**Hand-over note: foam-milling robot for a rental fleet**

I have been to see a firm that rents milling robots to set builders and mould shops. They want a six-axis, floor-standing robot arm with a spindle that carves large polystyrene blocks. With similar customers I count on 400 a year.

It must carry 150 kg at its flange, spindle and its mounting included, and bring its wrist centre 3,100 mm from the turning axis. Work stands all round it, so it needs a full circle. The wrist must tilt at least 110° either way. Between cuts, turntable, shoulder and elbow should each reach 75°/s.

Units change site every few weeks. The robot is craned in one piece and may weigh 1,400 kg with its spindle and whatever goes under its feet. That footing must fit on a reinforced pad 1.3 m square. After a move or a crash, a fitter must be able to check each axis's zero with a dial gauge, and change the wrist without opening its gears. Hirers jog axes into their limits, and that must not hurt the castings. Nothing may drop when power fails. The air is full of fine, clinging foam dust.

The flange is ISO 9409-1-160-6-M10. Their 7.5 kW, ISO 30 spindle has a foot 124 mm wide with four M8 on 96 by 210 mm, and holds 8 mm cutters that stand out 235 mm. Our cabinet supplies six 400 V servo outputs, the spindle's power, 24 V and air at 6 bar, and takes position data over RS-422.

Aim for a works cost of 45,000 euros without the cabinet. We have machining, grinding, welding and assembly halls. Outside suppliers do forging, plastics moulding, electronics, sheet metal, iron and light-alloy founding, extrusion, gears and coating.

---

## 150 kg, three metres out

I put the shoulder 350 mm in front of the turning axis, then a 1,250 mm link and a 1,500 mm forearm. With the forearm's 55 mm drop that reaches 350 + 1,250 + 1,501 = 3,101 mm. The flange is 230 mm further on.

With everything level, the payload alone loads the shoulder with 150 × 9.81 × 2.98 = 4.4 kN m. With the arm's own weight I estimate 11.2 kN m. A 36 N m servomotor through 214:1 at 85% holds 6.5 kN m, and at 3,000 rpm turns the joint at 84°/s. Without help I would need a 62 N m motor and a reducer well above my 7 kN m size. So I balance the link.

A coil spring with the right pull would store 11.5 kJ, about 60 kg of wire at 700 MPa. I use an oil cylinder with two gas accumulators, about 45 kg complete. Its 70 mm bore and 40 mm rod leave 2,592 mm², so 129 bar pulls with 33 kN. On a 222 mm lever that carries 7.4 kN m with the link level. With the link upright the line of pull passes about 2 mm from the joint, where the link itself needs no help. I estimate that at most 5.2 kN m is left to the drive in any pose.

The elbow holds 4.9 kN m, of which the payload takes 150 × 9.81 × 1.73 = 2.5; the rest is for the forearm's own weight. Under the cables' lasting 16 A that rest is only 2.1, and the forearm's share must still be summed up. The turntable carries no weight in torque, only inertia: 150 × 3.33² = 1,660 kg m² for the payload and, I estimate, rather more for the arm. Its 16 kN m peak brings some 3,600 kg m² to speed in about a third of a second. Its bearings take 20 kN m of tilt, against an estimated 14 at full reach.

The cost aim decides the drives. Turntable and shoulder share one reducer size, all three main axes use the same motor type, and the wrist has three equal smaller ones.

## Iron below, aluminium above

The mass limit settles the moving links. Link arm, arm, extension and fork are aluminium A356, treated to T6; iron of the same shape would weigh 2.6 times as much. Base and column are drawn in ductile iron, which is stiffer and cheaper, and neither is lifted by an axis; the mass limit will not let both stay so. The small swing body is iron too. All are sand cast. The base has eleven ribs under its deck, and at 400 a year one pattern beats welding them every time.

A closed link arm would resist twist better, but needs an enclosed core. I leave one face open and ribbed. A cover core then forms the pockets, and both reducer faces are milled in one set-up.

The turntable's motor cannot stand on its axis. The column's right wall is only about 60 mm from there, to leave room for the counterbalance, and half the motor is 96 mm. So it stands 70 mm to one side and drives through two 28-tooth gears of module 2.5. It still covers the centre, and no cable can pass there.

Four plates carry the feet. An emergency stop may bring 40 kN m, by my estimate. Along the diagonal, with 1,024 mm between the feet, that lifts one plate with 39 kN, or 13 kN for each of its three M20 floor anchors.

## Turning the wrist from behind the elbow

Motors at the wrist would be simplest. Three of 14 kg there would add 42 × 9.81 × 1.5 = 620 N m to the elbow, and put plugs and windings where hirers crash. I put them behind the elbow, where they help to balance the forearm. The price is three shaft lines, four toothed belts and six mitre gears. Belts, gears and jointed shafts are bought; the straight shafts are made.

The roll axis is rated at 1.6 kN m, tilt at 1.0 and the flange at 0.9. The payload, held at the flange, asks 150 × 9.81 × 0.23 = 340 N m of tilt; the rest is for tools that stand further out. The worst belt is the roll axis's: 4,000 N m peak / 121 / 0.036 m = 920 N, or 1,080 if all of the drive's 15% loss lies beyond it, on a belt rated at 1,150. That leaves 6% before any preload, so the belt must be worked out with its maker, and widened if it falls short. The reducers' bearings take 3.9 kN m of tilt at the roll axis, where the payload brings 0.85.

Sixteen M8 clamp the roll reducer to its housing, but only twelve run on to the forearm: 12 × 24 kN × 0.15 × 0.108 m = 4.7 kN m by friction, against 4.0 peak, with four 8 mm dowels beside them. Its six M12 to the fork give only 2.9, so three 10 mm dowels back them up. Even alone, at peak, these see 250 MPa of shear.

I split the forearm tube 535 mm in front of the elbow. The rear bearings of the three straight shafts then sit in an open end face. The wrist is built and closed on the bench, and its shafts slide through those bearings. The motors' jointed shafts are pushed in last, and their splined, funnelled cups find the shafts' ends. On site it comes off with twelve nuts, once the motors' joints are drawn back and the spindle's lines are freed.

Foam dust and oil must both stay away from the belts. The roll reducer, the fork's bevel chamber and the swing body are separate oil baths behind lip seals and O-rings, and the cheeks' belts run under cast covers.

Shafts and pins are turned and ground, or sawn from ground shafting, and flanges are turned. Brackets and stop blocks are milled from bar or block. Motor guard, skirt and connector box start as laser-cut sheet, which is pressed, rolled or bent, and the counterbalance's hood is vacuum-formed.

## Lines that wind, stops that travel

The cables cross the turntable in a loose 8.1 m coil that glides on a polypropylene liner. They climb the link in corrugated hose, and the spindle's lines hang beside the forearm in free loops. A board in the base's connector box reads the six resolvers and sends RS-422.

A fixed stop cannot allow a full circle. A dog under the column therefore pushes a slider round a track until its buffers meet the base. Shoulder, elbow and tilt have polyurethane buffers just past their limits. Every axis has a screwed-in cartridge whose feeler finds a notch on the next link under a dial gauge.

Assembly goes upward: base and column with their reducer, connector box, shoulder drive, link, counterbalance, arm, wrist, wrist motors, spindle, then harness and covers. For transport the folded robot hangs on three upright legs from a lifting frame. The heaviest brings an estimated 945 kg to an eyebolt rated for 1,200.

## Against the brief

- **Reach and payload:** reach met, 3,101 mm; payload to be tested. The wrist's drives and the roll joint hold 150 kg at the flange by the sums above, but the elbow's sum lacks the forearm's weight, and whether the shoulder holds its worst pose under the cables' lasting 16 A must be measured.
- **Full circle:** to be tested. The axis turns 370°, but the coil must first be run to both limits on a stand, as its bend radius there is uncertain.
- **Wrist tilt:** met, 125° either way. Past 114° the cutter can reach the forearm at some flange angles, which the controller bars.
- **Speed:** to be tested with full payload. The gearing gives 84 to 86°/s, for seconds at a time.
- **Mass:** missed. I estimate 1,550 kg against 1,400. At least 150 / (1 − 1/2.6) = 244 kg of iron in column and base must become A356, and more where walls have to grow, with strength, stiffness, threads and price worked out anew.
- **Floor pad:** met, 1,148 mm over the plates. The connector box overhangs them.
- **Lifting in one piece:** to be tested.
- **Zero check:** met, a gauge point on all six axes. The tilt axis's sits in the left cheek's belt case, so that cover, with the spindle lines' clamp on it, must come off first.
- **Wrist change:** to be tested on site.
- **Jogging into limits:** missed. The buffers cannot absorb a full-speed overrun of 3 to 4 kJ, plus 6.4 × 0.045² × 314² / 4 = 320 J in the motor's rotor; controller and brakes must prevent it. Turntable and shoulder need crushable stops that take at least 4.3 kJ unaided, the elbow one for 1.3 kJ: the payload brings 150 × 1.73² × 1.47² / 2 = 0.5 there and the forearm, I estimate, as much. The balance cylinder's piston leaves the shoulder only 28 mm of crush, so castings and fixings must be worked out for 4.3 kJ / 0.028 m = 154 kN. The tilt's buffers are only 5 mm high, and their sum is still to be done. Roll and flange have no stops, only the controller's limits.
- **Power failure:** missed. Each of the six axis motors has a brake that closes without power; the shoulder's must hold 5.2 kN m / 214 = 24 N m. With the counterbalance leaked empty it is 11.2 kN m / 214 = 52 N m, and no brake is chosen yet that holds this with a reserve. Only 15 mm are free between motor and guard, and 2 mm at the boss in the motor's middle, so the brake's length, the guard and the current from the cabinet must be worked out.
- **Dust:** to be tested.
- **Flange, spindle and cabinet:** met, all on the given interfaces.
- **Cost:** not costed; suppliers' prices and our own hours must be added up against the 45,000 euros before release. Shared drives, sand castings, the open link and bought gearing serve it.

Other weak spots remain. The spindle's lines limit the wrist. After 350° of roll they would need, by my estimate, 1.39 of their 1.47 m beside the forearm when pulled taut; that is too little slack for their bends, and a 400 V line tears. So the controller keeps roll and flange within 180° either way, where I estimate 1.1 m there, and 0.73 of 1.16 m at the flange. Both ends must be tried at full tilt, with the lines on, before the first hire. The main axes' cables cannot carry rated current all together without end. The cabinet caps each at a lasting 16 A, or it overheats. At 1.6 N m an amp that gives the shoulder 16 × 1.6 × 214 = 5.5 kN m without friction and 4.7 with the 15% loss, against an estimated 5.2. Whether it holds the worst pose must be measured, but for slow lifting there it is too little: that takes 18 A, so the turntable, which carries no weight, must be capped lower in exchange, and the cables' heat be measured. The 8 mm cutter whirls near 6,300 rpm at 235 mm, so it runs at 4,500. The inverter cannot tell which cutter is in, and at a higher speed one may break and fly, so it must be locked at 4,500. I want the first castings X-rayed at the shoulder and elbow rings.

The model below has no crushable stops, no larger shoulder brake and no lighter castings yet, and these hold up its release. The cabinet's limits must be set before the first hire.

design.py (build123d, millimetres) builds the pieces and their assembly, and ends with product, the parts list, where each made piece names the folder of its shop programs. Its other words: bodies: what moves as one, the first standing still; joins: how the copies of a body hold; joints: a tree, each at 0 in the pose drawn; stops: copies that meet at the end of a range; loops: pins that close a linkage; couples: gears, screws, belts and cables; followers: pushed along until they touch; springs: their two ends; order: each copy with the way it comes from, and how far; show: about six seconds of the product at work; stands: false if it is held, hung or bolted down; mounted: what a wall, door or bench holds; pushed: stays until it is moved on; yearly: how many are made in a year; spec: the ratings, loads, sizes and flows of such a product; drives: what moves each axis; tools: tool points with their payload; harnesses: wires and cables with their ends, holds and runs, cut to length; tolerances: datums, sizes and fits that matter, by piece. Part 1 of 6:

FILE: design.py
"""Six-axis foam-milling robot: 150 kg payload, 3100 mm reach, with an electrospindle on its flange.

Each link has its own frame: x forward along the link, y to the robot's left along the A2, A3 and A5 axes.
"""
import math
from bisect import bisect
from collections import namedtuple
from functools import cache
from itertools import accumulate

from build123d import *


# ---------------------------------------------------------------- axes
A2_X, A2_Z = 350, 750  # shoulder, from A1 and the foot of the base
LINK = 1250  # A2 to A3
DROP = 55  # A3 to the A4 line
EXTENSION = 400
FOREARM = 1100 + EXTENSION  # A3 to the wrist centre
FLANGE_X = 230  # wrist centre to the tool flange
POSE = {"A1": 0, "A2": -70, "A3": 112, "A4": -8, "A5": -42, "A6": 6}  # as drawn; A2 -90 is upright, A3 0 is stretched
ZEROS = {"A1": 0, "A2": -90, "A3": 0, "A4": 0, "A5": 0, "A6": 0}  # where each feeler stands over its notch
LIMITS = {"A1": (-185, 185), "A2": (-146, 0), "A3": (-119, 155), "A4": (-180, 180), "A5": (-125, 125), "A6": (-180, 180)}  # the spindle's lines limit A4 and A6

# ---------------------------------------------------------------- shop sizes
STOCK = 3  # left on castings for machining
DRAFT = 1.5
LEAD_IN = 0.8
PLAY = 0.04  # off a spigot that slips into its bore
MILLED_PLAY = 0.16  # where a large spigot or its bore is milled round
RUNNING = 0.05  # off a journal in a bush
SLIP = 0.03  # an oversize reamer, for a piece that slips onto two dowels close together
PRESS = 0.02  # a light press fit, on what is also keyed or shut in
DRIVEN = 0.08  # a press fit that holds alone: twice the scatter of a bored hole and a ground pin
# Cap screws, studs and tie rods are class 10.9; only those that go into a reducer's steel carrier are 12.9. The aluminium links are treated to T6.
# Every thread is set with locking compound, and covers, motor flanges and the reducers' faces with liquid gasket.
PITCH = {3: 0.5, 4: 0.7, 5: 0.8, 6: 1, 8: 1.25, 10: 1.5, 12: 1.75, 14: 1.5, 16: 2, 18: 1.5, 20: 2.5, 24: 3}
CLEARANCE = {3: 3.4, 4: 4.5, 5: 5.5, 6: 6.6, 8: 9, 10: 11, 12: 13.5, 16: 17.5, 24: 26}
HEAD = {3: 5.5, 4: 7, 5: 8.5, 6: 10, 8: 13, 10: 16, 12: 18, 16: 24}  # ISO 4762
SOCKET = {3: 2.5, 4: 3, 5: 4, 6: 5, 8: 6, 10: 8, 12: 10, 16: 14}
KEY_W, KEY_L, KEY_DEEP = 6, 16, 3.5  # DIN 6885 A 6 x 6 x 16, on every wrist shaft
CLIPS = {20: (19, 1.2), 30: (28.6, 1.5), 42: (39.5, 1.75)}  # DIN 471, by shaft: groove and thickness

# ---------------------------------------------------------------- bought drives
# Reducers stand on their output face; the case's flange runs from ring[0] to ring[1]. Bolt circles: radius, count, thread
Reducer = namedtuple("Reducer", "name flange body bore journal length ring case_bolts out_bolts lid_bolts pinion torque")
MAIN = Reducer("Main reducer", 470, 395, 350, 310, 175, (85, 165), (216, 16, 16), (135, 12, 16), (186, 8, 8), 50, 7000)
ELBOW = Reducer("Elbow reducer", 345, 290, 258, 230, 128, (62, 120), (159, 16, 12), (98, 12, 16), None, 50, 4900)
ROLL = Reducer("Roll reducer", 236, 196, 176, 156, 89, (44, 84), (108, 16, 8), None, None, 45, 1600)
HAND = Reducer("Hand reducer", 200, 160, 142, 130, 68, (12, 40), (90, 12, 8), (58, 12, 8), (75.5, 4, 4), 25, 1000)
POST_R, POST_SPREAD = 0.33, 11  # a carrier post's radius over the case's bore, and half its arc
CRANK_R = 0.28  # a crank's radius over the case's bore
# Servomotors stand on their flange, the shaft toward -z. Key: width, height over the shaft, length
Motor = namedtuple("Motor", "name side length pilot circle bolt flange shaft reach key bearing torque kw")
BIG = Motor("Main motor", 192, 240, 180, 215, 12, 15, 32, 58, (10, 3, 28), (35, 72, 17), 36, 4.9)
SMALL = Motor("Wrist motor", 155, 180, 130, 165, 10, 12, 24, 50, (8, 3, 36), (25, 52, 15), 12, 2.7)
MOTOR_CAP = 48  # depth of the end cover over brake and resolver
PILOT_H, SOCKET_L = 4, 26
SHAFT_D = 20
B6004, B6006, B6306, B61909, B6014 = (20, 42, 12), (30, 55, 13), (30, 72, 19), (45, 68, 12), (70, 110, 20)  # bore, outside, width

# ---------------------------------------------------------------- base
PLATE = (260, 340, 30)  # foundation plates
FLOOR_HOLES = [(60, -130), (80, 0), (60, 130)]  # for the floor's M20 resin anchors
BASE_R, BASE_FLATS, DECK_Z, PEDESTAL_Z = 548, 1006, 110, 155
BASE_WALL = 14
DRUM_R, DRUM_Z = 244, 232  # the A1 cable loop winds on it
LINER = (253, 458, 3)  # the loop glides on it: radii and sheet
# Two heavy ribs run from the pedestal's ring to each foot, and a light one between the feet: directions, thickness, lower edge
BASE_RIBS = [([foot + side * 11 for foot in range(45, 360, 90) for side in (-1, 1)], 20, 8), ((-90, 0, 90), 10, 24)]
PEDESTAL_RING = (162, 188)  # radii
WINDOW = (325, 159, 21, 104)  # cable way through the deck, between the two rear ribs: radius, start, sweep, width
WINDOW_FRAME = (16, 14)  # width, and height under the deck
# A1's trailing stop: a dog under the reducer pushes a slider along its track, until two buffers meet the base 1 degree past the limit.
# Dog and horn meet on a slope, which aims the push through the buffers and the slider's foot, so that it cannot tip
TRACK_R, TRACK_W, TRACK_Z = 215, 30, (122, 132)
DOG_ARC, SLIDER_ARC, HORN_ARC = 17, 26, 5  # degrees to each side
DOG_T, DOG_SLOPE, ABUTMENT_Z, BUFFER_Z = 24, 30, 196, (149, 180)
TRAIL = LIMITS["A1"][1] + 1 + DOG_ARC + HORN_ARC - 180
ANCHOR_R, ANCHOR_GAP, ANCHOR_Z = 512, 124, 50
BOX_X, BOX_SIZE, BOX_Z, BOX_T = -515, (148, 440, 230), 15, 2  # connector box: its front wall, size, underside and sheet
TUNNEL = (260, 70, 14)  # cable way from the box: width, height, corners
TUNNEL_Z, ENTRY_X, ENTRY_T, ENTRY_D = 52, -482, 20, 48  # a foam seal in it shuts the box off from the base

# ---------------------------------------------------------------- rotating column
A1_FACE = PEDESTAL_Z + MAIN.ring[1]
DISC_Z, DISC_R, TERRACE_Z = A1_FACE - STOCK, 482, 400
A2_FACE, A2_OUT = 45, 45 - MAIN.ring[1]  # y of the column's face and of the link arm's
BARREL_R, BARREL_Y = 250, 268
COLUMN_TOP = A2_Z + BARREL_R + 1  # a pad on the barrel, level with the peak of the well's rim
FIN_Y = -55  # outside of the right wall
COLUMN_WALL = 17
TAIL_X, TAIL_LEAN = -464, 9  # foot and slope of the rear wall
RIM_LEFT = [(240, 960), (160, 880), (70, 795), (-40, 722), (-160, 670), (-290, 638), (-480, 618)]  # top edges of the well
RIM_RIGHT = [(240, 1040), (120, 985), (50, 905), (-60, 810), (-200, 728), (-340, 678), (-480, 650)]
RECESS = [(350, 930), (478, 879), (533, 750), (496, 632), (405, 579), (300, 569), (175, 586), (122, 638), (147, 760), (224, 878)]
GUARD_Y, GUARD_T, GUARD_RISE, MESH_PITCH, MESH_HOLE = 254, 1, 84, 16.5, 13.5
GUARD_LUGS = [(350, 916), (487, 644), (150, 628)]
A1_OFFSET, A1_BEARING = 70, 100  # distance and direction of the A1 motor from the axis
A1_MOTOR_Z = 440
GEAR_MODULE, GEAR_TEETH, GEAR_W, GEAR_Z = 2.5, 28, 32, 382  # the offset pair
BACKLASH, GEAR_KEYWAY = 0.16, 3.3
LID_T, LID_PILOT = 28, 5  # A2 motor plate, and the spigot that centres both lids in their reducer's bore
SKIRT = (449, 468, 202, 3)  # top and bottom radius, height, sheet
SKIRT_BOLTS, SKIRT_SEAM = (436, 8, 6), 6
OUTLET = (-385, 238, 394)  # where the hose leaves the tail

# ---------------------------------------------------------------- counterbalance
# Charged to 80 bar with the link upright. With it level, 263 of stroke has pushed 0.68 l of oil against 1.8 l of gas: 129 bar pull with 33 kN,
# and carry 7400 of A2's 11200 N m. In every pose, loaded or not, 5200 N m at most is left to the drive.
BALANCE_BAR = 160  # the most, after a fast stroke
PIVOT = (-480, 560)  # on the column's tail
CRANK_PIN = (-50, 225)  # on the link arm; dead centre with the link upright
EAR_Y, BALANCE_Y, EYE_W = -215, -250, 40
PIN_D, PIN_SEAT = 40, 70
CRANK_Y, CRANK_SEAT, CRANK_FLANGE, CRANK_BOLTS = -210, 60, (104, 17), (41, 6, 8)  # the crank pin's face, seat, flange and screws
CYLINDER = (70, 85, 75, 410)  # bore, outside, and its ends from the pivot
ROD_D, ROD_L, PISTON_L, ROD_EYE_L = 40, 404, 54, 80
ROD_GROUND = ROD_D - 0.07  # before its chrome
TIE = 42  # half the square of the tie rods
VESSEL = (82, 95, 116, 190)  # accumulators: to each side, above the rod, diameter, length
MANIFOLD_T, MANIFOLD_W, MANIFOLD_H = 76, 104, 120  # thickness, half width, top
GLAND_D, PLENUM, GUIDE_L, ROD_SEAL_L, WIPER = 50, 20, 20, 8, (48, 5)  # outward from the tube's end; a close land behind the seal keeps it from extruding
PORT_STUD, PORT_SEAL = 14, (18.7, 26, 1.5)  # every M18 x 1.5 port is sealed by a bonded washer under its fitting's shoulder
HOOD = (-55, 530, 146, 64, 170, 3)  # rear, front, half width, rim, crown, wall

# ---------------------------------------------------------------- link arm
RIM_Y = -180  # the open, ribbed face
A3_FACE = -118
A3_OUT = A3_FACE - ELBOW.ring[1]
HUB_R, HUB_Y, HEAD_R = 235, -40, 174
LINK_WALL, RIB = 14, 12
HUB_FLOOR, HUB_WASHER = 28, (17, 40, 6)
LINK_TOP, BOWL_R = HUB_Y + 10, HUB_R + 3
# The link ends in a bowl round A2: degrees from its lowest point, depth behind LINK_TOP, fullness
BOWL = [(6, 62, 3), (14, 88, 3), (24, 116, 3), (36, 150, 3.1), (48, 182, 3.2), (62, 218, 3.3), (76, 256, 3.4), (90, 296, 3.6)]
# x, front edge, rear edge, depth behind LINK_TOP, fullness
LINK_ROWS = [*[(-BOWL_R * math.cos(math.radians(angle)), -half, half, deep, n) for angle, deep, n in BOWL for half in [BOWL_R * math.sin(math.radians(angle))]],
             (60, -234, 230, 332, 3.9), (120, -222, 206, 362, 4.4), (190, -202, 172, 387, 5.2), (260, -181, 150, 400, 6.2), (420, -149, 129, 404, 8), (600, -135, 129, 384, 9),
             (780, -129, 135, 358, 9), (950, -131, 141, 334, 9), (1100, -147, 149, 310, 8), (1235, -159, 159, 286, 7), (1406, -159, 159, 262, 6)]
SWEEP = [(HUB_R - 2, -62), (262, -130), (310, -166), (400, RIM_Y)]  # radius and y: rims and ribs sweep from the hub down to the open face
LENS = [(230, 62), (330, 4), (400, 4), (490, 42), (550, 58), (610, 68), (700, 70), (780, 65), (875, 52), (960, 42), (1070, 36)]  # half the gap of the two long ribs
SIDE_RIBS, MID_RIBS = (410, 605, 782, 920, 1085), (430, 495, 875, 1065)
LINK_HOLES = (550, 786)
LINK_CLAMPS = ((380, -436), (950, -368))
CLAMP_LEAN = 25  # the upper clamp is tipped toward the link's front, about the line of its conduits

# ---------------------------------------------------------------- arm, extension, bearing shield and wrist housing
ARM_REAR, ARM_FRONT, ARM_R, ARM_WALL = -245, 535, 120, 11
# x, underside and top from the A4 line, half width, fullness
ARM_ROWS = [(ARM_REAR - STOCK, -262, 256, 92, 9), (-110, -226, 246, 94, 8), (20, -192, 222, 100, 6), (120, -168, 192, 108, 4), (210, -150, 162, 115, 3),
            (300, -135, 139, 119, 2.4), (400, -124, 126, 120, 2.1), (ARM_FRONT + STOCK, -ARM_R, ARM_R, ARM_R, 2)]
A3_MOTOR_Y, DOG_Y = 116, -165
MOTOR_PITCH, SHAFT_PITCH = 168, 70  # of the three wrist drives, at the motors and at the wrist
HATCH_X, HATCH_Y, HATCH_D = 395, 112, 100
EXTENSION_BOLTS, EXTENSION_FLANGE = (107, 10, 10), 22
SHIELD_X, SHIELD_L = ARM_FRONT + EXTENSION, 48
SPIGOT_L, WEB_T = 5, 17  # the shield's web begins at the end of its spigot
WEB_X, HOUSING_X = SHIELD_X - SPIGOT_L, SHIELD_X + SHIELD_L
FORK_REAR = -346
A4_OUT = FOREARM + FORK_REAR
HOUSING_L, HOUSING_R = A4_OUT - ROLL.ring[1] - HOUSING_X, 118
BULKHEAD_X, BULKHEAD_T = A4_OUT - ROLL.length - 9, 21  # front and thickness of the wall between A4's oil and the input belts
DRY_X = BULKHEAD_X - BULKHEAD_T

# ---------------------------------------------------------------- wrist
# Its three chambers are oil baths: the A4 reducer, the fork's bevel chamber, and the swing body with both hand reducers.
# A lip seal on every shaft that enters one and an O-ring on every spigot keep the oil from the belts. The A4 and A5 input shafts end in blind bores
CHEEK_R = 102  # of the cheeks' ends
# x, half width, half height, fullness
FORK_ROWS = [(FORK_REAR - STOCK, 98, 98, 2), (-335, 108, 98, 2.1), (-310, 138, 97, 2.4), (-275, 158, 95, 3), (-220, 166, 93, 4.2), (-110, 168, 97, 5.5),
             (-10, 168, CHEEK_R, 6), (CHEEK_R, 168, CHEEK_R, 6)]
CHEEK_IN, CHEEK_FLOOR, CHEEK_Y, COVER_Y = 108, 120, 140, 177
CROTCH_X, CROTCH_R = -152, 85
CROTCH = [(32, CROTCH_X), (117, -227)]  # height and x: it falls back above and below, for the swing body
A5_OUT, SWING_Y, SWING_R = -105, 85, 102
A6_OUT = FLANGE_X - 25
LAY_X = {"A5": -250, "A6": -225}  # where the bevel pairs turn the drives into the cheeks
BEVEL_MODULE, BEVEL_TEETH, BEVEL_TOE, BEVEL_BACK = 2.5, 25, 21, 45  # mitre gears, from the apex
CARTRIDGE_D, CARTRIDGE_FLANGE, CARTRIDGE_BOLTS = 70, (100, 11), (42.5, 4, 6)
CARRIER_PILOT = 45  # in a hand reducer's output face
O_RINGS = {"Cartridge O-ring": (CARTRIDGE_D, 2), "Pilot O-ring": (CARRIER_PILOT, 1.5), "Plug O-ring": (B6004[1], 1.5)}  # the bore that each seals, and its cord
# Radial shaft seals: shaft, bore, width
SEALS = {"Input seal": (52, 72, 12), "Wrist seal": (50, 62, 7), "Carrier seal": (45, 60, 8), "Hollow shaft seal": (30, 37, 4), "Centre shaft seal": (SHAFT_D, 26, 4),
         "Lay shaft seal": (25, 42, 7), "Sleeve seal": (25, 35, 7), "Trunnion seal": (70, 110, 8)}
TRUNNION_Y = SWING_Y - SEALS["Trunnion seal"][2] - B6014[2]  # the floating bearing; the A5 reducer alone locates the swing body
CHEEK_GAP = 2  # between the swing body and the left cheek
PULLEY_Y, PULLEY_L, PULLEY_NOSE = 126, 33, 7
BELT_W, BELT_PITCH, BELT_BACK = 25, 5, 1.85
TEETH = {"input": 30, "A4": 45, "A5": 41, "cheek": 40, "cross": 32}
# Two pulleys on the belt's x axis, and the centre of the eccentric roller that tensions it
Belt = namedtuple("Belt", "first second distance length roller")
BELTS = {"A4 input": Belt("A4", "input", SHAFT_PITCH, 330, (43, 42.5)), "A5 input": Belt("A5", "input", SHAFT_PITCH, 320, (41, 38.5)),
         "A5 cheek": Belt("cheek", "cheek", -LAY_X["A5"], 710, (115, 14)), "A6 cheek": Belt("cheek", "cross", -LAY_X["A6"], 635, (90, 24))}
ROLLER_D, ROLLER_HUB, ROLLER_THROW = 32, (20, 30), 4
TOOL_BOLTS, TOOL_PILOT, TOOL_D = (80, 6, 10), 100, 200  # ISO 9409-1-160-6-M10

# ---------------------------------------------------------------- spindle
BRACKET_T, SPINDLE_W = 90, 124
SPINDLE_X = BRACKET_T + SPINDLE_W / 2
SPINDLE_Z = {"top": 285, "body": 150, "nose": -120, "face": -240, "collet": -320, "tip": -555}
CUTTER_D = 8  # at this length it whirls at 6300 rpm, so it runs at 4500 of the spindle's 24000


# ================================================================ planes, patterns and features
WAYS = {"+X": (1, 0, 0), "-X": (-1, 0, 0), "+Y": (0, 1, 0), "-Y": (0, -1, 0), "+Z": (0, 0, 1), "-Z": (0, 0, -1)}
CENTRE = ((0, 0),)
CUT, KEEP, ASIDE = Mode.SUBTRACT, Mode.INTERSECT, Mode.PRIVATE


def on(way, x=0, y=0, z=0):
    """The plane through a point that looks along an axis."""
    return Plane((x, y, z), x_dir=(0, 1, 0) if "X" in way else (1, 0, 0), z_dir=WAYS[way])


def polar(r, angle):
    return r * math.cos(math.radians(angle)), r * math.sin(math.radians(angle))


def circle_of(r, count, *_, start=None):
    """Even spots on a circle, half a step off the x axis unless a start is given."""
    return [polar(r, (180 / count if start is None else start) + 360 * k / count) for k in range(count)]


def corners(a, b):
    return [(a, b), (-a, b), (-a, -b), (a, -b)]


def between(table, x, column=1):
    k = min(max(bisect([row[0] for row in table], x), 1), len(table) - 1)
    a, b = table[k - 1], table[k]
    return a[column] + (b[column] - a[column]) * (x - a[0]) / (b[0] - a[0])


def outline(points, r=0, at=Plane.XY):
    """A polygon; a corner is rounded by its third number, or else by r."""
    flat = [p[:2] for p in points]
    turning = sum(a[0] * b[1] - a[1] * b[0] for a, b in zip(flat, flat[1:] + flat[:1]))
    with BuildSketch(at) as sketch:
        Polygon(*(flat if turning > 0 else flat[::-1]), align=None)
        for p in points:
            if radius := p[2] if len(p) > 2 else r:
                fillet(sketch.vertices().sort_by_distance((*p[:2], 0))[0], radius)
    return sketch.sketch


def inset(points, by):
    """A rounded polygon with all its sides moved inward."""
    flat = [Vector(*p[:2]) for p in points]
    hand = math.copysign(1, sum(a.cross(b).Z for a, b in zip(flat, flat[1:] + flat[:1])))
    moved = []
    for a, b, c, p in zip(flat[-1:] + flat, flat, flat[1:] + flat[:1], points):
        u, v = (Vector(0, 0, hand).cross(side).normalized() for side in (b - a, c - b))
        moved.append((*tuple(b + (u + v) * (by / (1 + u.dot(v))))[:2], p[2] - math.copysign(by, hand * u.cross(v).Z)))
    return moved


def oblong(w, h, r=0, at=Plane.XY, spots=CENTRE):
    with BuildSketch(at) as sketch:
        with Locations(*spots):
            RectangleRounded(w, h, r) if r else Rectangle(w, h)
    return sketch.sketch


def discs(d, at=Plane.XY, spots=CENTRE):
    with BuildSketch(at) as sketch:
        with Locations(*spots):
            Circle(d / 2)
    return sketch.sketch


def pear(x0, r0, x1, r1, at=Plane.XY):
    """Two circles on the x axis and their common tangents."""
    angle = math.degrees(math.acos((r0 - r1) / (x1 - x0)))
    (u0, v0), (u1, v1) = polar(r0, angle), polar(r1, angle)
    with BuildSketch(at) as sketch:
        with BuildLine():
            ThreePointArc((x0 + u0, v0), (x0 - r0, 0), (x0 + u0, -v0))
            Line((x0 + u0, -v0), (x1 + u1, -v1))
            ThreePointArc((x1 + u1, -v1), (x1 + r1, 0), (x1 + u1, v1))
            Line((x1 + u1, v1), (x0 + u0, v0))
        make_face()
    return sketch.sketch


def arc_slot(r, start, sweep, width, at=Plane.XY):
    with BuildSketch(at) as sketch:
        with BuildLine(mode=ASIDE) as path:
            CenterArc((0, 0), r, start, sweep)
        SlotArc(path.edges()[0], width)
    return sketch.sketch


def turned(profile, at=Plane.XY, mode=Mode.ADD):
    """Revolves (radius, height) corners about the plane's normal."""
    side = Plane(at.origin, x_dir=at.x_dir, z_dir=-at.y_dir)
    return revolve(outline(profile, at=side), Axis(at.origin, at.z_dir), mode=mode)


def rod(d, z0, z1, at=Plane.XY, spots=CENTRE, mode=Mode.ADD, taper=0):
    return extrude(discs(d, at.offset(z0), spots), z1 - z0, taper=taper, mode=mode)


def stepped(outside, inside=(), edge=0.5):
    """The profile of a turned piece from its (diameter, from, to) steps, bottom to top, with every outer corner chamfered that has room for it."""
    inside = inside or [(0, outside[0][1], outside[-1][2])]
    points = [(d / 2, z) for d, *ends in outside for z in ends] + [(d / 2, z) for d, *ends in inside for z in ends][::-1]
    profile = []
    for a, b, c in zip(points[-1:] + points, points, points[1:] + points[:1]):
        u, v = Vector(*b) - Vector(*a), Vector(*c) - Vector(*b)
        if b[0] and u.cross(v).Z > 0 and min(u.length, v.length) > 3 * edge:
            profile += [tuple(Vector(*b) - u.normalized() * edge)[:2], tuple(Vector(*b) + v.normalized() * edge)[:2]]
        else:
            profile.append(b)
    return profile


def grooved(d, z0, z1, *clips):
    """The steps of a shaft with a groove for each circlip, which is given by its lower face."""
    floor, thick = CLIPS[d]
    ends = [z0, *(z for clip in clips for z in (clip - 0.05, clip + thick + 0.05)), z1]
    return [((d, floor)[k % 2], a, b) for k, (a, b) in enumerate(zip(ends, ends[1:]))]


def ringed(name, z0, z1, z):
    """The steps of a spigot, with the groove for an O-ring at z."""
    bore, cord = O_RINGS[name]
    return [(bore - PLAY, z0, z - 0.7 * cord), (bore - 1.6 * cord, z - 0.7 * cord, z + 0.7 * cord), (bore - PLAY, z + 0.7 * cord, z1)]


# A machined feature: its plane looks at the tool, and it reaches depth below it.
Feature = namedtuple("Feature", "kind name at spots d depth more", defaults=[0])


def face(name, at, d, cored=0, stock=STOCK + 1, spots=CENTRE):
    """A round face in the plane, cleared of what stands over it."""
    return Feature("face", name, at.offset(stock), spots, d, stock, cored)


def flat(name, at, w, h, stock=STOCK + 1, spots=CENTRE):
    return Feature("flat", name, at.offset(stock), spots, (w, h), stock, 11)


def seat(name, at, d, depth, cored=0, spots=CENTRE):
    """A bore with a lead-in: bored to H7 up to 100 across."""
    return Feature("seat", name, at, spots, d, depth, cored)


def reducer_seat(name, at, size, depth, cored):
    """For the ground spigot of a reducer's case."""
    return seat(name, at, size.body - PLAY + MILLED_PLAY, depth, cored)


def drilled(name, at, spots, d, depth):
    return Feature("drill", name, at, spots, d, depth)


def reamed(name, at, spots, d, depth):
    return Feature("ream", name, at, spots, d, depth)


def tapped(name, at, spots, m, depth):
    return Feature("tap", name, at, spots, m, depth)


def spotfaced(name, at, spots, d, stock):
    return Feature("sink", name, at.offset(stock), spots, d, stock)


def keyseat(at, w=KEY_W, length=KEY_L, depth=KEY_DEEP):
    return Feature("key", "keyseat", at, CENTRE, (length, w), depth)


def pilot_of(f):
    """Diameter and depth of the drill that goes before a tap or a reamer."""
    return (round(f.d - PITCH[f.d] + 0.01, 1), f.depth + 2 * PITCH[f.d]) if f.kind == "tap" else (round(f.d, 1) - 0.25, f.depth + 1.5)


def cutter(f):
    """What one feature takes away, about its own origin."""
    with BuildPart() as tool:
        if f.kind == "flat":
            extrude(oblong(*f.d, f.more), -f.depth)
        elif f.kind == "key":
            with BuildSketch():
                SlotOverall(*f.d)
            extrude(amount=-f.depth)
        elif f.kind in ("under", "track"):
            extrude(arc_slot(*f.more, f.d), -f.depth)
        elif f.kind == "slope":
            extrude(outline([(0, 0), (f.depth * math.tan(math.radians(f.more)), -f.depth), (f.depth, -f.depth), (f.depth, 0)], at=Plane.YZ), f.d / 2, both=True)
        elif f.kind == "groove":
            turned([((f.d + side * f.more) / 2, z) for side, z in ((-1, 0), (1, 0), (1, -f.depth), (-1, -f.depth))])
        elif f.kind == "spigot":
            turned([(f.d / 2 - LEAD_IN, 0), (f.more / 2, 0), (f.more / 2, -f.depth), (f.d / 2, -f.depth), (f.d / 2, -STOCK - 1 - LEAD_IN), (f.d / 2 - LEAD_IN, -STOCK - 1)])
        elif f.kind == "countersink":
            turned([(0, 0), (f.d / 2, 0), (0, -f.d / 2)])
        elif f.kind in ("face", "sink", "deep"):
            rod(f.d, -f.depth, 0)
        elif f.kind == "seat":
            turned([(0, 0), (f.d / 2 + LEAD_IN, 0), (f.d / 2, -LEAD_IN), (f.d / 2, -f.depth), (0, -f.depth)])
        else:
            d, deep = (f.d, f.depth) if f.kind == "drill" else pilot_of(f)
            step = [(d / 2, -f.depth), (d / 2, -deep)] * (f.kind != "drill")
            turned([(0, 0), (f.d / 2, 0), (f.d / 2, -f.depth), *step, (0, -deep - 0.3 * d)])
    return tool.part


def machine(features):
    add([f.at.location * Pos(*spot) * tool for f in features for tool in [cutter(f)] for spot in f.spots], mode=CUT, clean=False)


# ================================================================ sculpted bodies
def section(x, y0, y1, z0, z1, n, spans=12):
    """The outline across X at x, widest at z = 0 and drafted from there. n: 2 an ellipse, 6 nearly square."""
    y, half, edges = (y0 + y1) / 2, (y1 - y0) / 2, []
    for high in (z1, z0):
        if abs(high) < 1e-6:
            edges.append(Edge.make_line((x, y1, 0), (x, y0, 0)))
            continue
        lean = min(math.tan(math.radians(DRAFT)) * abs(high), 0.6 * half)
        turns = [k * math.pi / 400 for k in range(401)]
        rise = [abs(math.sin(t)) ** (2 / n) if 0 < k < 400 else 0 for k, t in enumerate(turns)]
        fine = [(x, y + (half - lean * r) * math.copysign(abs(math.cos(t)) ** (2 / n), math.cos(t)), high * r) for t, r in zip(turns, rise)]
        run = [0, *accumulate(math.dist(a, b) for a, b in zip(fine, fine[1:]))]
        spots = [(bisect(run, s := run[-1] * k / spans) - 1, s) for k in range(1, spans)]
        points = [fine[0], *(Vector(fine[i]) + (Vector(fine[i + 1]) - Vector(fine[i])) * ((s - run[i]) / (run[i + 1] - run[i])) for i, s in spots), fine[-1]]
        ways = [Vector(0, -lean, way * high).normalized() * (run[-1] / spans) for way in (1, -1)]
        edges.append(Edge.make_spline([Vector(p) for p in points], ways, parameters=list(range(spans + 1)), scale=False))
    return Wire(edges)


def barrel_end(row, depth, about):
    """Rows that close an end over depth, as a barrel about "y" or "z"."""
    x, y0, y1, z0, z1, n = row
    y, rows = (y0 + y1) / 2, []
    for f in (0.12, 0.2, 0.3, 0.4, 0.5, 0.6, 0.7, 0.8, 0.87, 0.93, 0.97, 0.99, 1):
        fy, fz = (1, f) if about == "y" else (f, 1 - (1 - f) ** 2 * 1.2)
        rows.append((x + depth * (1 - math.sqrt(1 - f * f)), y + (y0 - y) * fy, y + (y1 - y) * fy, z0 * fz, z1 * fz, n))
    return rows


def even(rows, count):
    """Rows at even steps, on curves that pass through the given ones and never overshoot them."""
    steps = [math.hypot(b[0] - a[0], max(abs(v - u) for u, v in zip(a[1:5], b[1:5]))) for a, b in zip(rows, rows[1:])]
    rates = [[(v - u) / h for u, v in zip(a, b)] for a, b, h in zip(rows, rows[1:], steps)]
    slopes = [rates[0], *([2 * p * q / (p + q) if p * q > 0 else 0 for p, q in zip(a, b)] for a, b in zip(rates, rates[1:])), rates[-1]]
    out = []
    for i in range(count):
        s, k = i * sum(steps) / (count - 1), 0
        while k < len(steps) - 1 and s > steps[k]:
            s, k = s - steps[k], k + 1
        t, h = s / steps[k], steps[k]
        out.append([(1 + 2 * t) * (1 - t) ** 2 * a + t * (1 - t) ** 2 * h * p + t * t * (3 - 2 * t) * b + t * t * (t - 1) * h * q
                    for a, b, p, q in zip(rows[k], rows[k + 1], slopes[k], slopes[k + 1])])
    return out


def body(rows, at=Plane.XY, start=None, end=None, count=20, spans=12):
    """A smooth solid along X through rows (x, y0, y1, z0, z1, n); start and end are (depth, axis) of a barrel."""
    first = barrel_end(rows[0], *start) if start else rows[:1]
    last = barrel_end(rows[-1], -end[0], end[1])[::-1] if end else rows[-1:]
    return Solid.make_loft([at * section(*row, spans) for row in even(first + rows[1:-1] + last, count)])


# ================================================================ hose clamps and stops, as the castings carry them
Clamp = namedtuple("Clamp", "name bores centre screws width")  # bores: (offset, diameter); height of their centres; the screws' distance
LOOP_CLAMP = Clamp("Loop clamp", ((0, 49),), 34, 64, 30)
TRUNK_CLAMP = Clamp("Trunk clamp", ((0, 60),), 44, 78, 36)
TWIN_CLAMP = Clamp("Twin clamp", ((-34, 46), (34, 46)), 42, 144, 36)
MOTOR_CLAMP = Clamp("Motor hose clamp", ((0, 46),), 36, 64, 30)
TOOL_CLAMP = Clamp("Tool hose clamp", ((0, 46),), 44, 76, 44)
BUNDLE_CLAMP = Clamp("Bundle clamp", ((0, 23),), 34, 46, 20)
CLAMP_GRIP = 20
LOOP_OUT, LOOP_AIM = (370, -145), 24  # radius and direction of the A1 coil's moving clamp, which is aimed inward, the way that the coil pulls
BRACKET_SLOPE = 30  # of the spindle bracket's cone and flanks
CHEEK_SEAT = Plane((-220, 0, 0), x_dir=(*polar(1, 50), 0), z_dir=(0, 0, 1))  # on a cheek cover's face
FLANK_SEAT = Plane(Pos(BRACKET_T, SPINDLE_W / 2, 74) * Rot(0, 0, -BRACKET_SLOPE) * on("+Y", -25).location * Rot(0, 0, 60))  # on the bracket's left flank


def radial(r, angle, z, up=1):
    """A level plane whose x points away from A1."""
    return Plane((*polar(r, angle), z), x_dir=(*polar(1, angle), 0), z_dir=(0, 0, up))


# The hose runs along each plane's y.
CLAMPS = {
    "loop in": (LOOP_CLAMP, "base", radial(302, 100, DECK_Z + 4)),
    "loop out": (LOOP_CLAMP, "column", radial(*LOOP_OUT, A1_FACE, -1).rotated((0, 0, LOOP_AIM))),
    "side": (TRUNK_CLAMP, "column", radial(434, 92, 352)),
    "front": (TRUNK_CLAMP, "column", radial(434, -22, 352)),
    "link low": (TWIN_CLAMP, "link arm", Plane((*LINK_CLAMPS[0], 0), x_dir=(0, 0, -1), z_dir=(0, -1, 0))),
    "link high": (TWIN_CLAMP, "link arm", Plane((*LINK_CLAMPS[1], 0), x_dir=(0, 0, -1), z_dir=(0, -1, 0)).rotated((0, CLAMP_LEAN, 0))),
    "arm motors": (MOTOR_CLAMP, "arm", Plane((285, -10, 99), x_dir=(*polar(1, 25), 0), z_dir=(0, 0, 1))),
    "arm side": (MOTOR_CLAMP, "arm", Plane((135, 116, 85), x_dir=(0.5, 0, math.sqrt(0.75)), z_dir=(0, 1, 0))),
    "arm tool": (TOOL_CLAMP, "arm", Plane((410, 0, 80), x_dir=(*polar(1, -25), 0), z_dir=(0, 0, 1))),
    "cheek": (BUNDLE_CLAMP, "fork", Plane(on("+Y", y=COVER_Y).location * CHEEK_SEAT.location)),
    "bracket": (BUNDLE_CLAMP, "flange", FLANK_SEAT),
}
STOP = (60, 44, 50)  # block between two buffers: along the travel, across, high
STOP_SCREWS, STOP_DOWELS, STOP_DOWEL_DEEP = [(-12, -10), (12, 10)], [(14, -12), (-14, 12)], 18
BUFFER, SLIDER_BUFFER, WRIST_BUFFER = (40, 30, 8), (30, 20, 8), (40, 5, 6)  # diameter, height, stud
# A1, A2, A3 and A5 have buffers just past their limits, for an axis that is jogged or has nearly braked. After a harder blow they are renewed.
A2_STOP, A3_STOP = (266, 212), (208, 137)  # radius and direction of the blocks
# Each of A2's two dogs, along the travel and outward from the block's middle, and how far it has sunk into the bowl at each y.
# They lie behind and under the hub
A2_DOG, A2_DOG_ROWS = [(60, -62, 0), (60, 14, 4), (88, 4, 40), (168, -124, 0)], ((-68, 0), (-104, 0), (-176, 84))


def stop_plane(x, z, r, angle, y, way):
    u, v = polar(r, angle)
    return Plane((x + u, y, z + v), x_dir=(-v, 0, u), z_dir=WAYS[way])


STOPS = {"column": stop_plane(A2_X, A2_Z, *A2_STOP, FIN_Y - 3, "-Y"), "link arm": stop_plane(LINK, 0, *A3_STOP, RIM_Y - STOCK, "+Y")}
# Zeroing: a dial gauge pushes each cartridge's feeler onto the opposite link, and the axis is jogged to the bottom of a notch there
GAUGE_REACH, GAUGE_GAP, NOTCH = 35, 3, (8, 0.5)  # from seat to opposite face; under the feeler at rest; a drill's point
A1_GAUGE, A2_GAUGE, A3_GAUGE = (494, -12), (314, 124), (A3_STOP[0], -14)  # radius and direction
A4_GAUGE_R, A5_GAUGE, A6_GAUGE_X = 110, (-80, 6), FLANGE_X - 13
POST_Z, A2_NOTCH_Y, HOLDER_Y = DISC_Z - 6, -110, -105
A2_NOTCH = polar(A2_GAUGE[0], A2_GAUGE[1] - ZEROS["A2"])
NOTCHES = {
    "A2": on("-Y", A2_X + A2_NOTCH[0], A2_NOTCH_Y, A2_Z + A2_NOTCH[1]),
    "A3": stop_plane(0, 0, *A3_GAUGE, DOG_Y, "-Y"),
    "A5": on("+Y", A5_GAUGE[0], SWING_Y, A5_GAUGE[1]),
    "A6": on("-X", -TOOL_D / 2, 0, A6_GAUGE_X - FLANGE_X),
}
GAUGES = {
    "A1": ("column", radial(*A1_GAUGE, POST_Z + GAUGE_REACH).rotated((0, 0, 90))),
    "A2": ("link arm", stop_plane(0, 0, *A2_GAUGE, A2_NOTCH_Y - GAUGE_REACH, "-Y")),
    "A3": ("link arm", stop_plane(LINK, 0, *A3_GAUGE, DOG_Y - GAUGE_REACH, "-Y")),
    "A4": ("fork", on("+X", FORK_REAR + 19, 0, -A4_GAUGE_R)),
    "A5": ("fork", NOTCHES["A5"].offset(GAUGE_REACH)),
    "A6": ("swing", on("-Y", A6_GAUGE_X, -TOOL_D / 2 - GAUGE_REACH)),
}


def clamp_seat(name, stock=STOCK + 1, depth=12):
    clamp, _, at = CLAMPS[name]
    return [flat("clamp pad", at, clamp.screws + 26, clamp.width + 12, stock), tapped("clamp screws", at, circle_of(clamp.screws / 2, 2, start=0), 6, depth)]


def clamp_pad(name, depth, stock=STOCK - 1):
    clamp, _, at = CLAMPS[name]
    loft([oblong(clamp.screws + 18 + grow, clamp.width + 4 + grow, 8, at.offset(z)) for z, grow in ((stock, 0), (-depth, depth / 4))])


def stop_seat(link):
    return [flat("stop pad", STOPS[link], STOP[0] + 50, STOP[1] + 10, 10), tapped("stop screws", STOPS[link], STOP_SCREWS, 12, 22),
            reamed("stop dowels", STOPS[link], STOP_DOWELS, 12, STOP_DOWEL_DEEP)]


def gauge_seat(axis, wall, stock=STOCK + 1):
    return [spotfaced("cartridge seat", GAUGES[axis][1], CENTRE, 22, stock), tapped("cartridge", GAUGES[axis][1], CENTRE, 10, wall + 4)]


def notch(at):
    return drilled("zeroing notch", at, CENTRE, *NOTCH)


def gauge_ear(axis, thick, reach=50):
    """Reaches out from a link's hub; the cartridge's plane has its y toward the axis."""
    at = GAUGES[axis][1].offset(-thick)
    extrude(pear(0, 20, reach, 36, Plane(at.origin, at.y_dir, at.z_dir)), thick + STOCK, taper=3)


def plug_holes(mouths, wall=0, d=8, spots=CENTRE):
    """To fill and drain a gear chamber, through flush taper plugs. A thick wall is drilled on with d"""
    return [f for at in mouths for f in (tapped("plug", at.offset(2), CENTRE, 14, 14), *[drilled("plug", at.offset(2), spots, d, wall + 6)] * (wall > 0))]


def retainer_spots(bearings, size=B6004):
    """Two screws with large washers keep each outer ring on its shoulder."""
    return [(u + side * (size[1] / 2 + 6), v) for u, v in bearings for side in (-1, 1)]


def roller_seat(belt, at, hand=1):
    """The plane's x lies along the belt's; hand is -1 where it looks the other way."""
    u, v = BELTS[belt].roller
    spots = [(u + ROLLER_THROW, hand * v)]
    return [spotfaced("roller seat", at, spots, 28, 4), tapped("roller screw", at, spots, 6, 10)]


# ================================================================ base
ANCHORS = [radial(ANCHOR_R, angle, ANCHOR_Z) for angle in (45, 135, 225, 315)]
ANCHOR_SPOTS = [(0, -ANCHOR_GAP / 2), (0, ANCHOR_GAP / 2)]
RIM_NOTCHES = [radial(500, angle, 66) for angle in (-90, 90)]
BOX_SCREWS = [(y, z) for y in (-152, 152) for z in (50, 84)]
BASE_DRAINS = circle_of(425, 12)  # they also take the screws that hold the casting on the machine
LINER_SCREWS = circle_of(LINER[1] - 10, 6, start=0)
POST = radial(*A1_GAUGE, DECK_Z)
DRAIN, DRAIN_WALL = on("+X", 500, POST.origin.Y, 50), 44  # A1's oil comes out here
ABUTMENTS = [(radial(TRACK_R, 180 + side * (TRAIL + SLIDER_ARC), ABUTMENT_Z), side) for side in (-1, 1)]
BASE_CUTS = [
    *[flat("foot", Plane(at.origin - (0, 0, ANCHOR_Z), at.x_dir, (0, 0, -1)), 110, 250, spots=[(-8, 0)]) for at in ANCHORS],
    spotfaced("reducer screw seats", on("-Z", z=PEDESTAL_Z - HUB_FLOOR), circle_of(*MAIN.out_bolts), HUB_WASHER[1] + 2, 5),
    face("reducer face", on("+Z", z=PEDESTAL_Z), 380, 90, 12),
    *[flat("anchor pocket", at, 90, 220, 8, [(21, 0)]) for at in ANCHORS],
    *[drilled("anchor holes", at, ANCHOR_SPOTS, 25, ANCHOR_Z) for at in ANCHORS],
    *[reamed("locating pin", at, CENTRE, 20, ANCHOR_Z) for at in ANCHORS],
    *[tapped("lashing thread", at, [(0, 96)], 16, 28) for at in ANCHORS],
    drilled("reducer screws", on("+Z", z=PEDESTAL_Z), circle_of(*MAIN.out_bolts), CLEARANCE[16], HUB_FLOOR + 4),
    seat("reducer pilot", on("+Z", z=PEDESTAL_Z), 110, 8, 100),
    drilled("drain holes", on("+Z", z=DECK_Z), BASE_DRAINS, 8, BASE_WALL + 1),
    *clamp_seat("loop in"),
    Feature("track", "slider's track", on("+Z", z=TRACK_Z[1] + 1), CENTRE, TRACK_W, TRACK_Z[1] + 1 - TRACK_Z[0], (TRACK_R, 179.5 - TRAIL - SLIDER_ARC, 2 * (TRAIL + SLIDER_ARC) + 1)),
    spotfaced("post seat", POST, CENTRE, 30, STOCK + 1),
    reamed("zeroing post", POST, CENTRE, 16, 22),
    tapped("liner screws", on("+Z", z=DECK_Z), LINER_SCREWS, 6, BASE_WALL + 3),
    tapped("oil drain", DRAIN.offset(2), CENTRE, 14, DRAIN_WALL + 8),
    tapped("box screws", on("-X", BOX_X), [(y, -z) for y, z in BOX_SCREWS], 8, 18),
]


@cache
def base_skin():
    with BuildPart() as skin:
        turned([(0, STOCK), (BASE_R, STOCK), (BASE_R - 2, 52, 12), (478, DECK_Z, 20), (DRUM_R + 3, DECK_Z, 4), (DRUM_R, DRUM_Z, 3), (DRUM_R - 9, DRUM_Z, 3),
                (DRUM_R - 12, DECK_Z + 8, 6), (178, DECK_Z + 8, 6), (176, PEDESTAL_Z + STOCK), (0, PEDESTAL_Z + STOCK)])
        extrude(oblong(BASE_FLATS, BASE_FLATS), DRUM_Z + 1, taper=3, mode=KEEP)
        # Seat of the connector box
        extrude(oblong(70, 344, 8, on("+Z", BOX_X + 35, 0, STOCK)), DECK_Z - 8)
        clamp_pad("loop in", 8)
        rod(38, -24, STOCK, POST, taper=3)
        # The trailing stop's ledge and its two abutments
        extrude(arc_slot(TRACK_R - 8, 104, 152, 68, on("+Z", z=DECK_Z)), TRACK_Z[1] - DECK_Z, taper=3)
        for at, side in ABUTMENTS:
            extrude(outline([(u, side * (SLIDER_BUFFER[1] + v)) for u, v in ((-13, 1.4), (24, 1.4), (14, 52), (-25, 52))], at=at), DECK_Z - ABUTMENT_Z, taper=-DRAFT)
        for at in RIM_NOTCHES:
            extrude(oblong(56, 70, 10, at), DECK_Z, taper=-4, mode=CUT)
        for at in ANCHORS:
            extrude(oblong(96, 226, 14, at.offset(STOCK), [(21, 0)]), DECK_Z, taper=-4, mode=CUT)
            extrude(oblong(56, 200, 12, at.offset(-ANCHOR_Z - STOCK), [(-6, 0)]), 3 * STOCK, taper=-10)
    return skin.part

@cache
def base_rooms():
    """The bays between the ribs, the hollow under the pedestal with a hole for the drain tube, the cable tunnel and its framed window in the deck"""
    roof, (inner, outer) = DECK_Z - BASE_WALL, PEDESTAL_RING
    with BuildPart() as rooms:
        turned([(outer, -10), (488, -10), (485, roof - 14, 8), (468, roof, 8), (outer + 3, roof, 8)])
        for angles, thick, edge in BASE_RIBS:
            for angle in angles:
                extrude(oblong(400, thick, 0, radial(330, angle, edge)), DECK_Z, taper=-DRAFT, mode=CUT)
        extrude(arc_slot(*WINDOW[:3], WINDOW[3] + 2 * WINDOW_FRAME[0], on("+Z", z=roof - WINDOW_FRAME[1])), DECK_Z, mode=CUT)
        for at in ANCHORS:
            extrude(oblong(110, 256, 20, at.offset(-ANCHOR_Z - 11), [(16, 0)]), 130, taper=-DRAFT, mode=CUT)
        for at in RIM_NOTCHES:
            extrude(oblong(84, 98, 16, at.offset(-BASE_WALL)), DECK_Z, taper=-4, mode=CUT)
        extrude(oblong(70, 344, 8, on("+Z", BOX_X + 20, 0, -11)), 130, taper=-DRAFT, mode=CUT)
        extrude(oblong(*TUNNEL, on("+X", BOX_X - 20, 0, TUNNEL_Z)), 100)
        extrude(oblong(60, 40, 12, on("+Z", DRAIN.origin.X - DRAIN_WALL + 32, DRAIN.origin.Y, -11)), 130, taper=-DRAFT, mode=CUT)
        rod(26, inner - 10, outer + 10, Plane((0, 0, 56), z_dir=(*polar(1, A1_GAUGE[1]), 0)))
        extrude(arc_slot(*WINDOW, on("+Z", z=10)), DECK_Z)
        turned([(0, -10), (inner, -10), (inner - 4, PEDESTAL_Z - HUB_FLOOR - STOCK, 6), (50, PEDESTAL_Z - HUB_FLOOR - STOCK), (49, PEDESTAL_Z + 20), (0, PEDESTAL_Z + 20)])
    return rooms.part


def make_base():
    with BuildPart() as base:
        add(base_skin())
        add(base_rooms(), mode=CUT)
        machine(BASE_CUTS)
    return base.part


# ================================================================ rotating column
SHOULDER = on("+Y", A2_X, 0, A2_Z)
TAIL = Plane((TAIL_X, 82, DISC_Z), x_dir=(0, -1, 0), z_dir=(-math.cos(math.radians(TAIL_LEAN)), 0, math.sin(math.radians(TAIL_LEAN))))
TAIL_SCREWS = [(x, y) for x in (-108, 108) for y in (50, 160, 270)]
SIDE_BOSSES = [(55, 280, 618), (-105, 268, 618)]  # for fork-lift pockets
OUTLET_SCREWS = corners(38, 38)
TERRACE_HOLES = [polar(330, angle) for angle in (82, 92, 102, -48, -62, -76, -90, -104)]  # hold the casting on the machine
EYEBOLTS = [on("+Z", 205, 222, 938), on("+Z", -388, 212, 644)]
# Folded to A2 -140 and A3 155, the robot hangs level on three upright legs from a lifting frame. The right one rises between arm and link arm,
# and brings 945 kg to an M20 eyebolt rated for 1200; the two upright M16 on the left take 345 and 205.
# For this the sideways eyebolt is moved into the tail's plugged boss
RIGHT_EYEBOLT = on("+Z", 90, -150, TERRACE_Z + 16)
BOSS_SPOTS = [(0, 0), (0, 170)]
REAR_PAD, REAR_BOSS = on("+Y", -362, OUTLET[1] + 10), (-12, -563)
LOOP_PORT = radial(404, 120, 345)  # to grease the cable loop through
SIDE_EYEBOLT = Plane(on("+Y", *SIDE_BOSSES[0]).location * Pos(*BOSS_SPOTS[1], -2))
COLUMN_CUTS = [
    face("A1 reducer face", on("-Z", z=A1_FACE), MAIN.flange + 6, 380),
    reducer_seat("A1 reducer seat", on("-Z", z=A1_FACE), MAIN, 16, 387),
    tapped("A1 reducer screws", on("-Z", z=A1_FACE), circle_of(*MAIN.case_bolts), 16, 30),
    tapped("skirt screws", on("-Z", z=DISC_Z), circle_of(*SKIRT_BOLTS), 6, 13),
    *clamp_seat("loop out"),
    *clamp_seat("side", 46),
    *clamp_seat("front", 46),
    *gauge_seat("A1", GAUGE_REACH - 6),
    *[f for at in EYEBOLTS for f in (face("eyebolt seat", at, 46, stock=30), tapped("eyebolt", at, CENTRE, 16, 30))],
    spotfaced("right eyebolt seat", RIGHT_EYEBOLT, CENTRE, 50, STOCK + 1),
    tapped("eyebolt", RIGHT_EYEBOLT, CENTRE, 20, 46),
    tapped("loop port", LOOP_PORT, CENTRE, 18, 19),
    spotfaced("notch pad", NOTCHES["A2"], CENTRE, 38, STOCK + 1),
    notch(NOTCHES["A2"]),
    face("A2 reducer face", on("-Y", A2_X, A2_FACE, A2_Z), MAIN.flange + 6, 380),
    reducer_seat("A2 reducer seat", on("-Y", A2_X, A2_FACE, A2_Z), MAIN, 16, 387),
    tapped("A2 reducer screws", on("-Y", A2_X, A2_FACE, A2_Z), circle_of(*MAIN.case_bolts), 16, 30),
    face("pivot face", on("-Y", PIVOT[0], EAR_Y, PIVOT[1]), 92),
    seat("pivot bore", on("-Y", PIVOT[0], EAR_Y, PIVOT[1]), PIN_D, PIN_SEAT + 2, 32),
    *stop_seat("column"),
    spotfaced("guard lugs", on("+Y", y=GUARD_Y), [(x, -z) for x, z in GUARD_LUGS], 25, 4),
    tapped("guard screws", on("+Y", y=GUARD_Y), [(x, -z) for x, z in GUARD_LUGS], 6, 27),
    flat("outlet pad", on("+Y", *OUTLET), 108, 104, 46),
    tapped("outlet screws", on("+Y", *OUTLET), OUTLET_SCREWS, 6, 12),
    *[f for x, y, z in SIDE_BOSSES for f in (spotfaced("boss", on("+Y", x, y - 2, z), BOSS_SPOTS, 38, 10), tapped("boss", on("+Y", x, y - 2, z), BOSS_SPOTS, 16, 38))],
    tapped("holder screws", REAR_PAD, [(0, -472), (0, -516)], 8, 12),
    tapped("holder screws", REAR_PAD, [REAR_BOSS], 16, 20),
    tapped("tail cover screws", TAIL, TAIL_SCREWS, 6, 12),
    drilled("fixture holes", on("-Z", z=TERRACE_Z - 17), [(x, -y) for x, y in TERRACE_HOLES], 8, 20),
]


def tub_plan(z, inset=0, front=330):
    """The walls round the well at a height: the left one bowed and rounded into the neck, the rear one sloping."""
    lean = (z - DISC_Z) * math.tan(math.radians(1.2))
    lean = inset - lean / 4 if inset else lean
    rear = TAIL_X + inset + (z - DISC_Z) * math.tan(math.radians(TAIL_LEAN))
    left, right = 276 - lean - 8 * bool(inset), FIN_Y - 10 + lean + 8 * bool(inset)
    with BuildSketch(on("+Z", z=z)) as plan:
        with BuildLine():
            bow = [(x, left - (x - 200) ** 2 / 8800) for x in (front, (front + rear) / 2, rear)]
            Polyline(bow[2], (rear, right), (front, right), bow[0])
            ThreePointArc(*bow)
        make_face()
        for corner, r in ((bow[0], 150), (bow[2], 14), ((rear, right), 14), ((front, right), 14)):
            fillet(plan.vertices().sort_by_distance((*corner, 0))[0], 22 if inset else r)
    return plan.sketch


def rim_profile(points, y):
    with BuildSketch(on("-Y", y=y)) as side:
        with BuildLine():
            Spline(*points)
            Polyline(points[-1], (points[-1][0], 300), (340, 300), (340, points[0][1]), points[0])
        make_face()
    return side.sketch


def recess_outline(at, grow=0):
    """The egg-shaped mouth round the A2 motor."""
    with BuildSketch(at) as mouth:
        with BuildLine():
            spokes = [Vector(x - A2_X, A2_Z - z) for x, z in RECESS]
            Spline(*[v + v.normalized() * grow for v in spokes], periodic=True)
        make_face()
    return mouth.sketch


@cache
def column_bosses():
    """Those of the eyebolts, and the arch over the rear wall."""
    with BuildPart() as bosses:
        for at in EYEBOLTS:
            turned([(0, -54), (22, -54, 16), (19, STOCK), (0, STOCK)], at)
        loft([outline([(-52, 632), (170, 632), (40, crown, 130), (-52, 648)], at=on("+X", x)) for x, crown in ((-413, 700), (-368, 690))])
    return bosses.part


@cache
def column_skin():
    with BuildPart() as skin:
        # The tub, its rim sweeping down from the shoulder to the tail
        loft([tub_plan(DISC_Z), tub_plan(1000)])
        loft([rim_profile(RIM_LEFT, 280), rim_profile(RIM_RIGHT, -70)], mode=KEEP)
        # The neck that carries the shoulder barrel
        loft([outline([(60, -60, 10), (front, -60, 40), (front, left, round_), (60, left, 10)], at=on("+Z", z=z))
              for z, front, left, round_ in ((335, 372, 300, 200), (410, 380, 270, 170), (490, 440, 262, 150), (570, 512, 260, 130), (660, 560, 256, 110))])
        extrude(oblong(STOP[0] + 30, STOP[1] + 16, 10, STOPS["column"].offset(STOCK)), -42)
        split(bisect_by=on("-Z", z=COLUMN_TOP))
        # Room for the A2 reducer and the link arm's hub
        rod(2 * HUB_R + 16, -100, A2_FACE - STOCK, SHOULDER, mode=CUT)
        extrude(outline([(215, 900), (215, 1100), (700, 1100), (700, 520), (400, 520)], at=on("-Y", y=A2_FACE - STOCK)), 150, mode=CUT)
        extrude(outline([(215, 935), (215, 1100), (400, 1100), (400, 935)], at=on("-Y", y=300)), 300, mode=CUT)
        turned([(0, A2_FACE - STOCK), (BARREL_R, A2_FACE - STOCK, 4), (BARREL_R, 170, 220), (212, BARREL_Y, 26), (0, BARREL_Y)], SHOULDER)
        extrude(oblong(70, 96, 14, on("+Z", A2_X, 112, COLUMN_TOP)), -12, taper=-25)
        # The turntable with its terrace
        turned([(0, DISC_Z), (DISC_R, DISC_Z), (DISC_R - 1, 334, 5), (440, 340, 20), (375, TERRACE_Z, 12), (0, TERRACE_Z)])
        for name in ("side", "front"):
            clamp_pad(name, 20)
        extrude(oblong(90, 100, 12, radial(415, 120, 345)), 70, taper=-5, mode=CUT)
        extrude(discs(48, RIGHT_EYEBOLT.offset(STOCK)), -24, taper=-20)
        # Upright bosses on the left wall, and the rating plate's pad
        extrude(oblong(104, 140, 8, Plane((-248, 251, 528), x_dir=(1, 0.1, 0), z_dir=(-0.1, 1, 0.02))), -8, taper=-30)
        for x, y, z in SIDE_BOSSES:
            extrude(outline([(x - 34, 380), (x + 34, 380), (x + 28, z + 30, 26), (x - 28, z + 30, 26)], at=on("-Y", y=y)), 30)
        extrude(outline([(-442, 335), (-325, 335), (-335, 600, 55), (-412, 600, 8)], at=on("-Y", y=OUTLET[1] + 10)), 34)
        add(column_bosses())
        gauge_ear("A1", GAUGE_REACH - 6)
        rod(34, A2_NOTCH_Y - FIN_Y, STOCK, NOTCHES["A2"], taper=3)
        # A bulge in the right wall, round the A1 gear housing
        turned([(0, TERRACE_Z - 10), (78, TERRACE_Z - 10), (76, A1_MOTOR_Z + 24, 18), (0, A1_MOTOR_Z + 24)])
        # The counterbalance's pivot on its web
        extrude(outline([(-300, 330), (-455, 330), (-545, 540, 60), (-505, 635, 50), (-300, 635, 20)], at=on("-Y", y=FIN_Y + 8)), 36)
        turned([(0, 60), (60, 60), (60, 90), (42, -EAR_Y + STOCK), (0, -EAR_Y + STOCK)], on("-Y", PIVOT[0], 0, PIVOT[1]))
    return skin.part
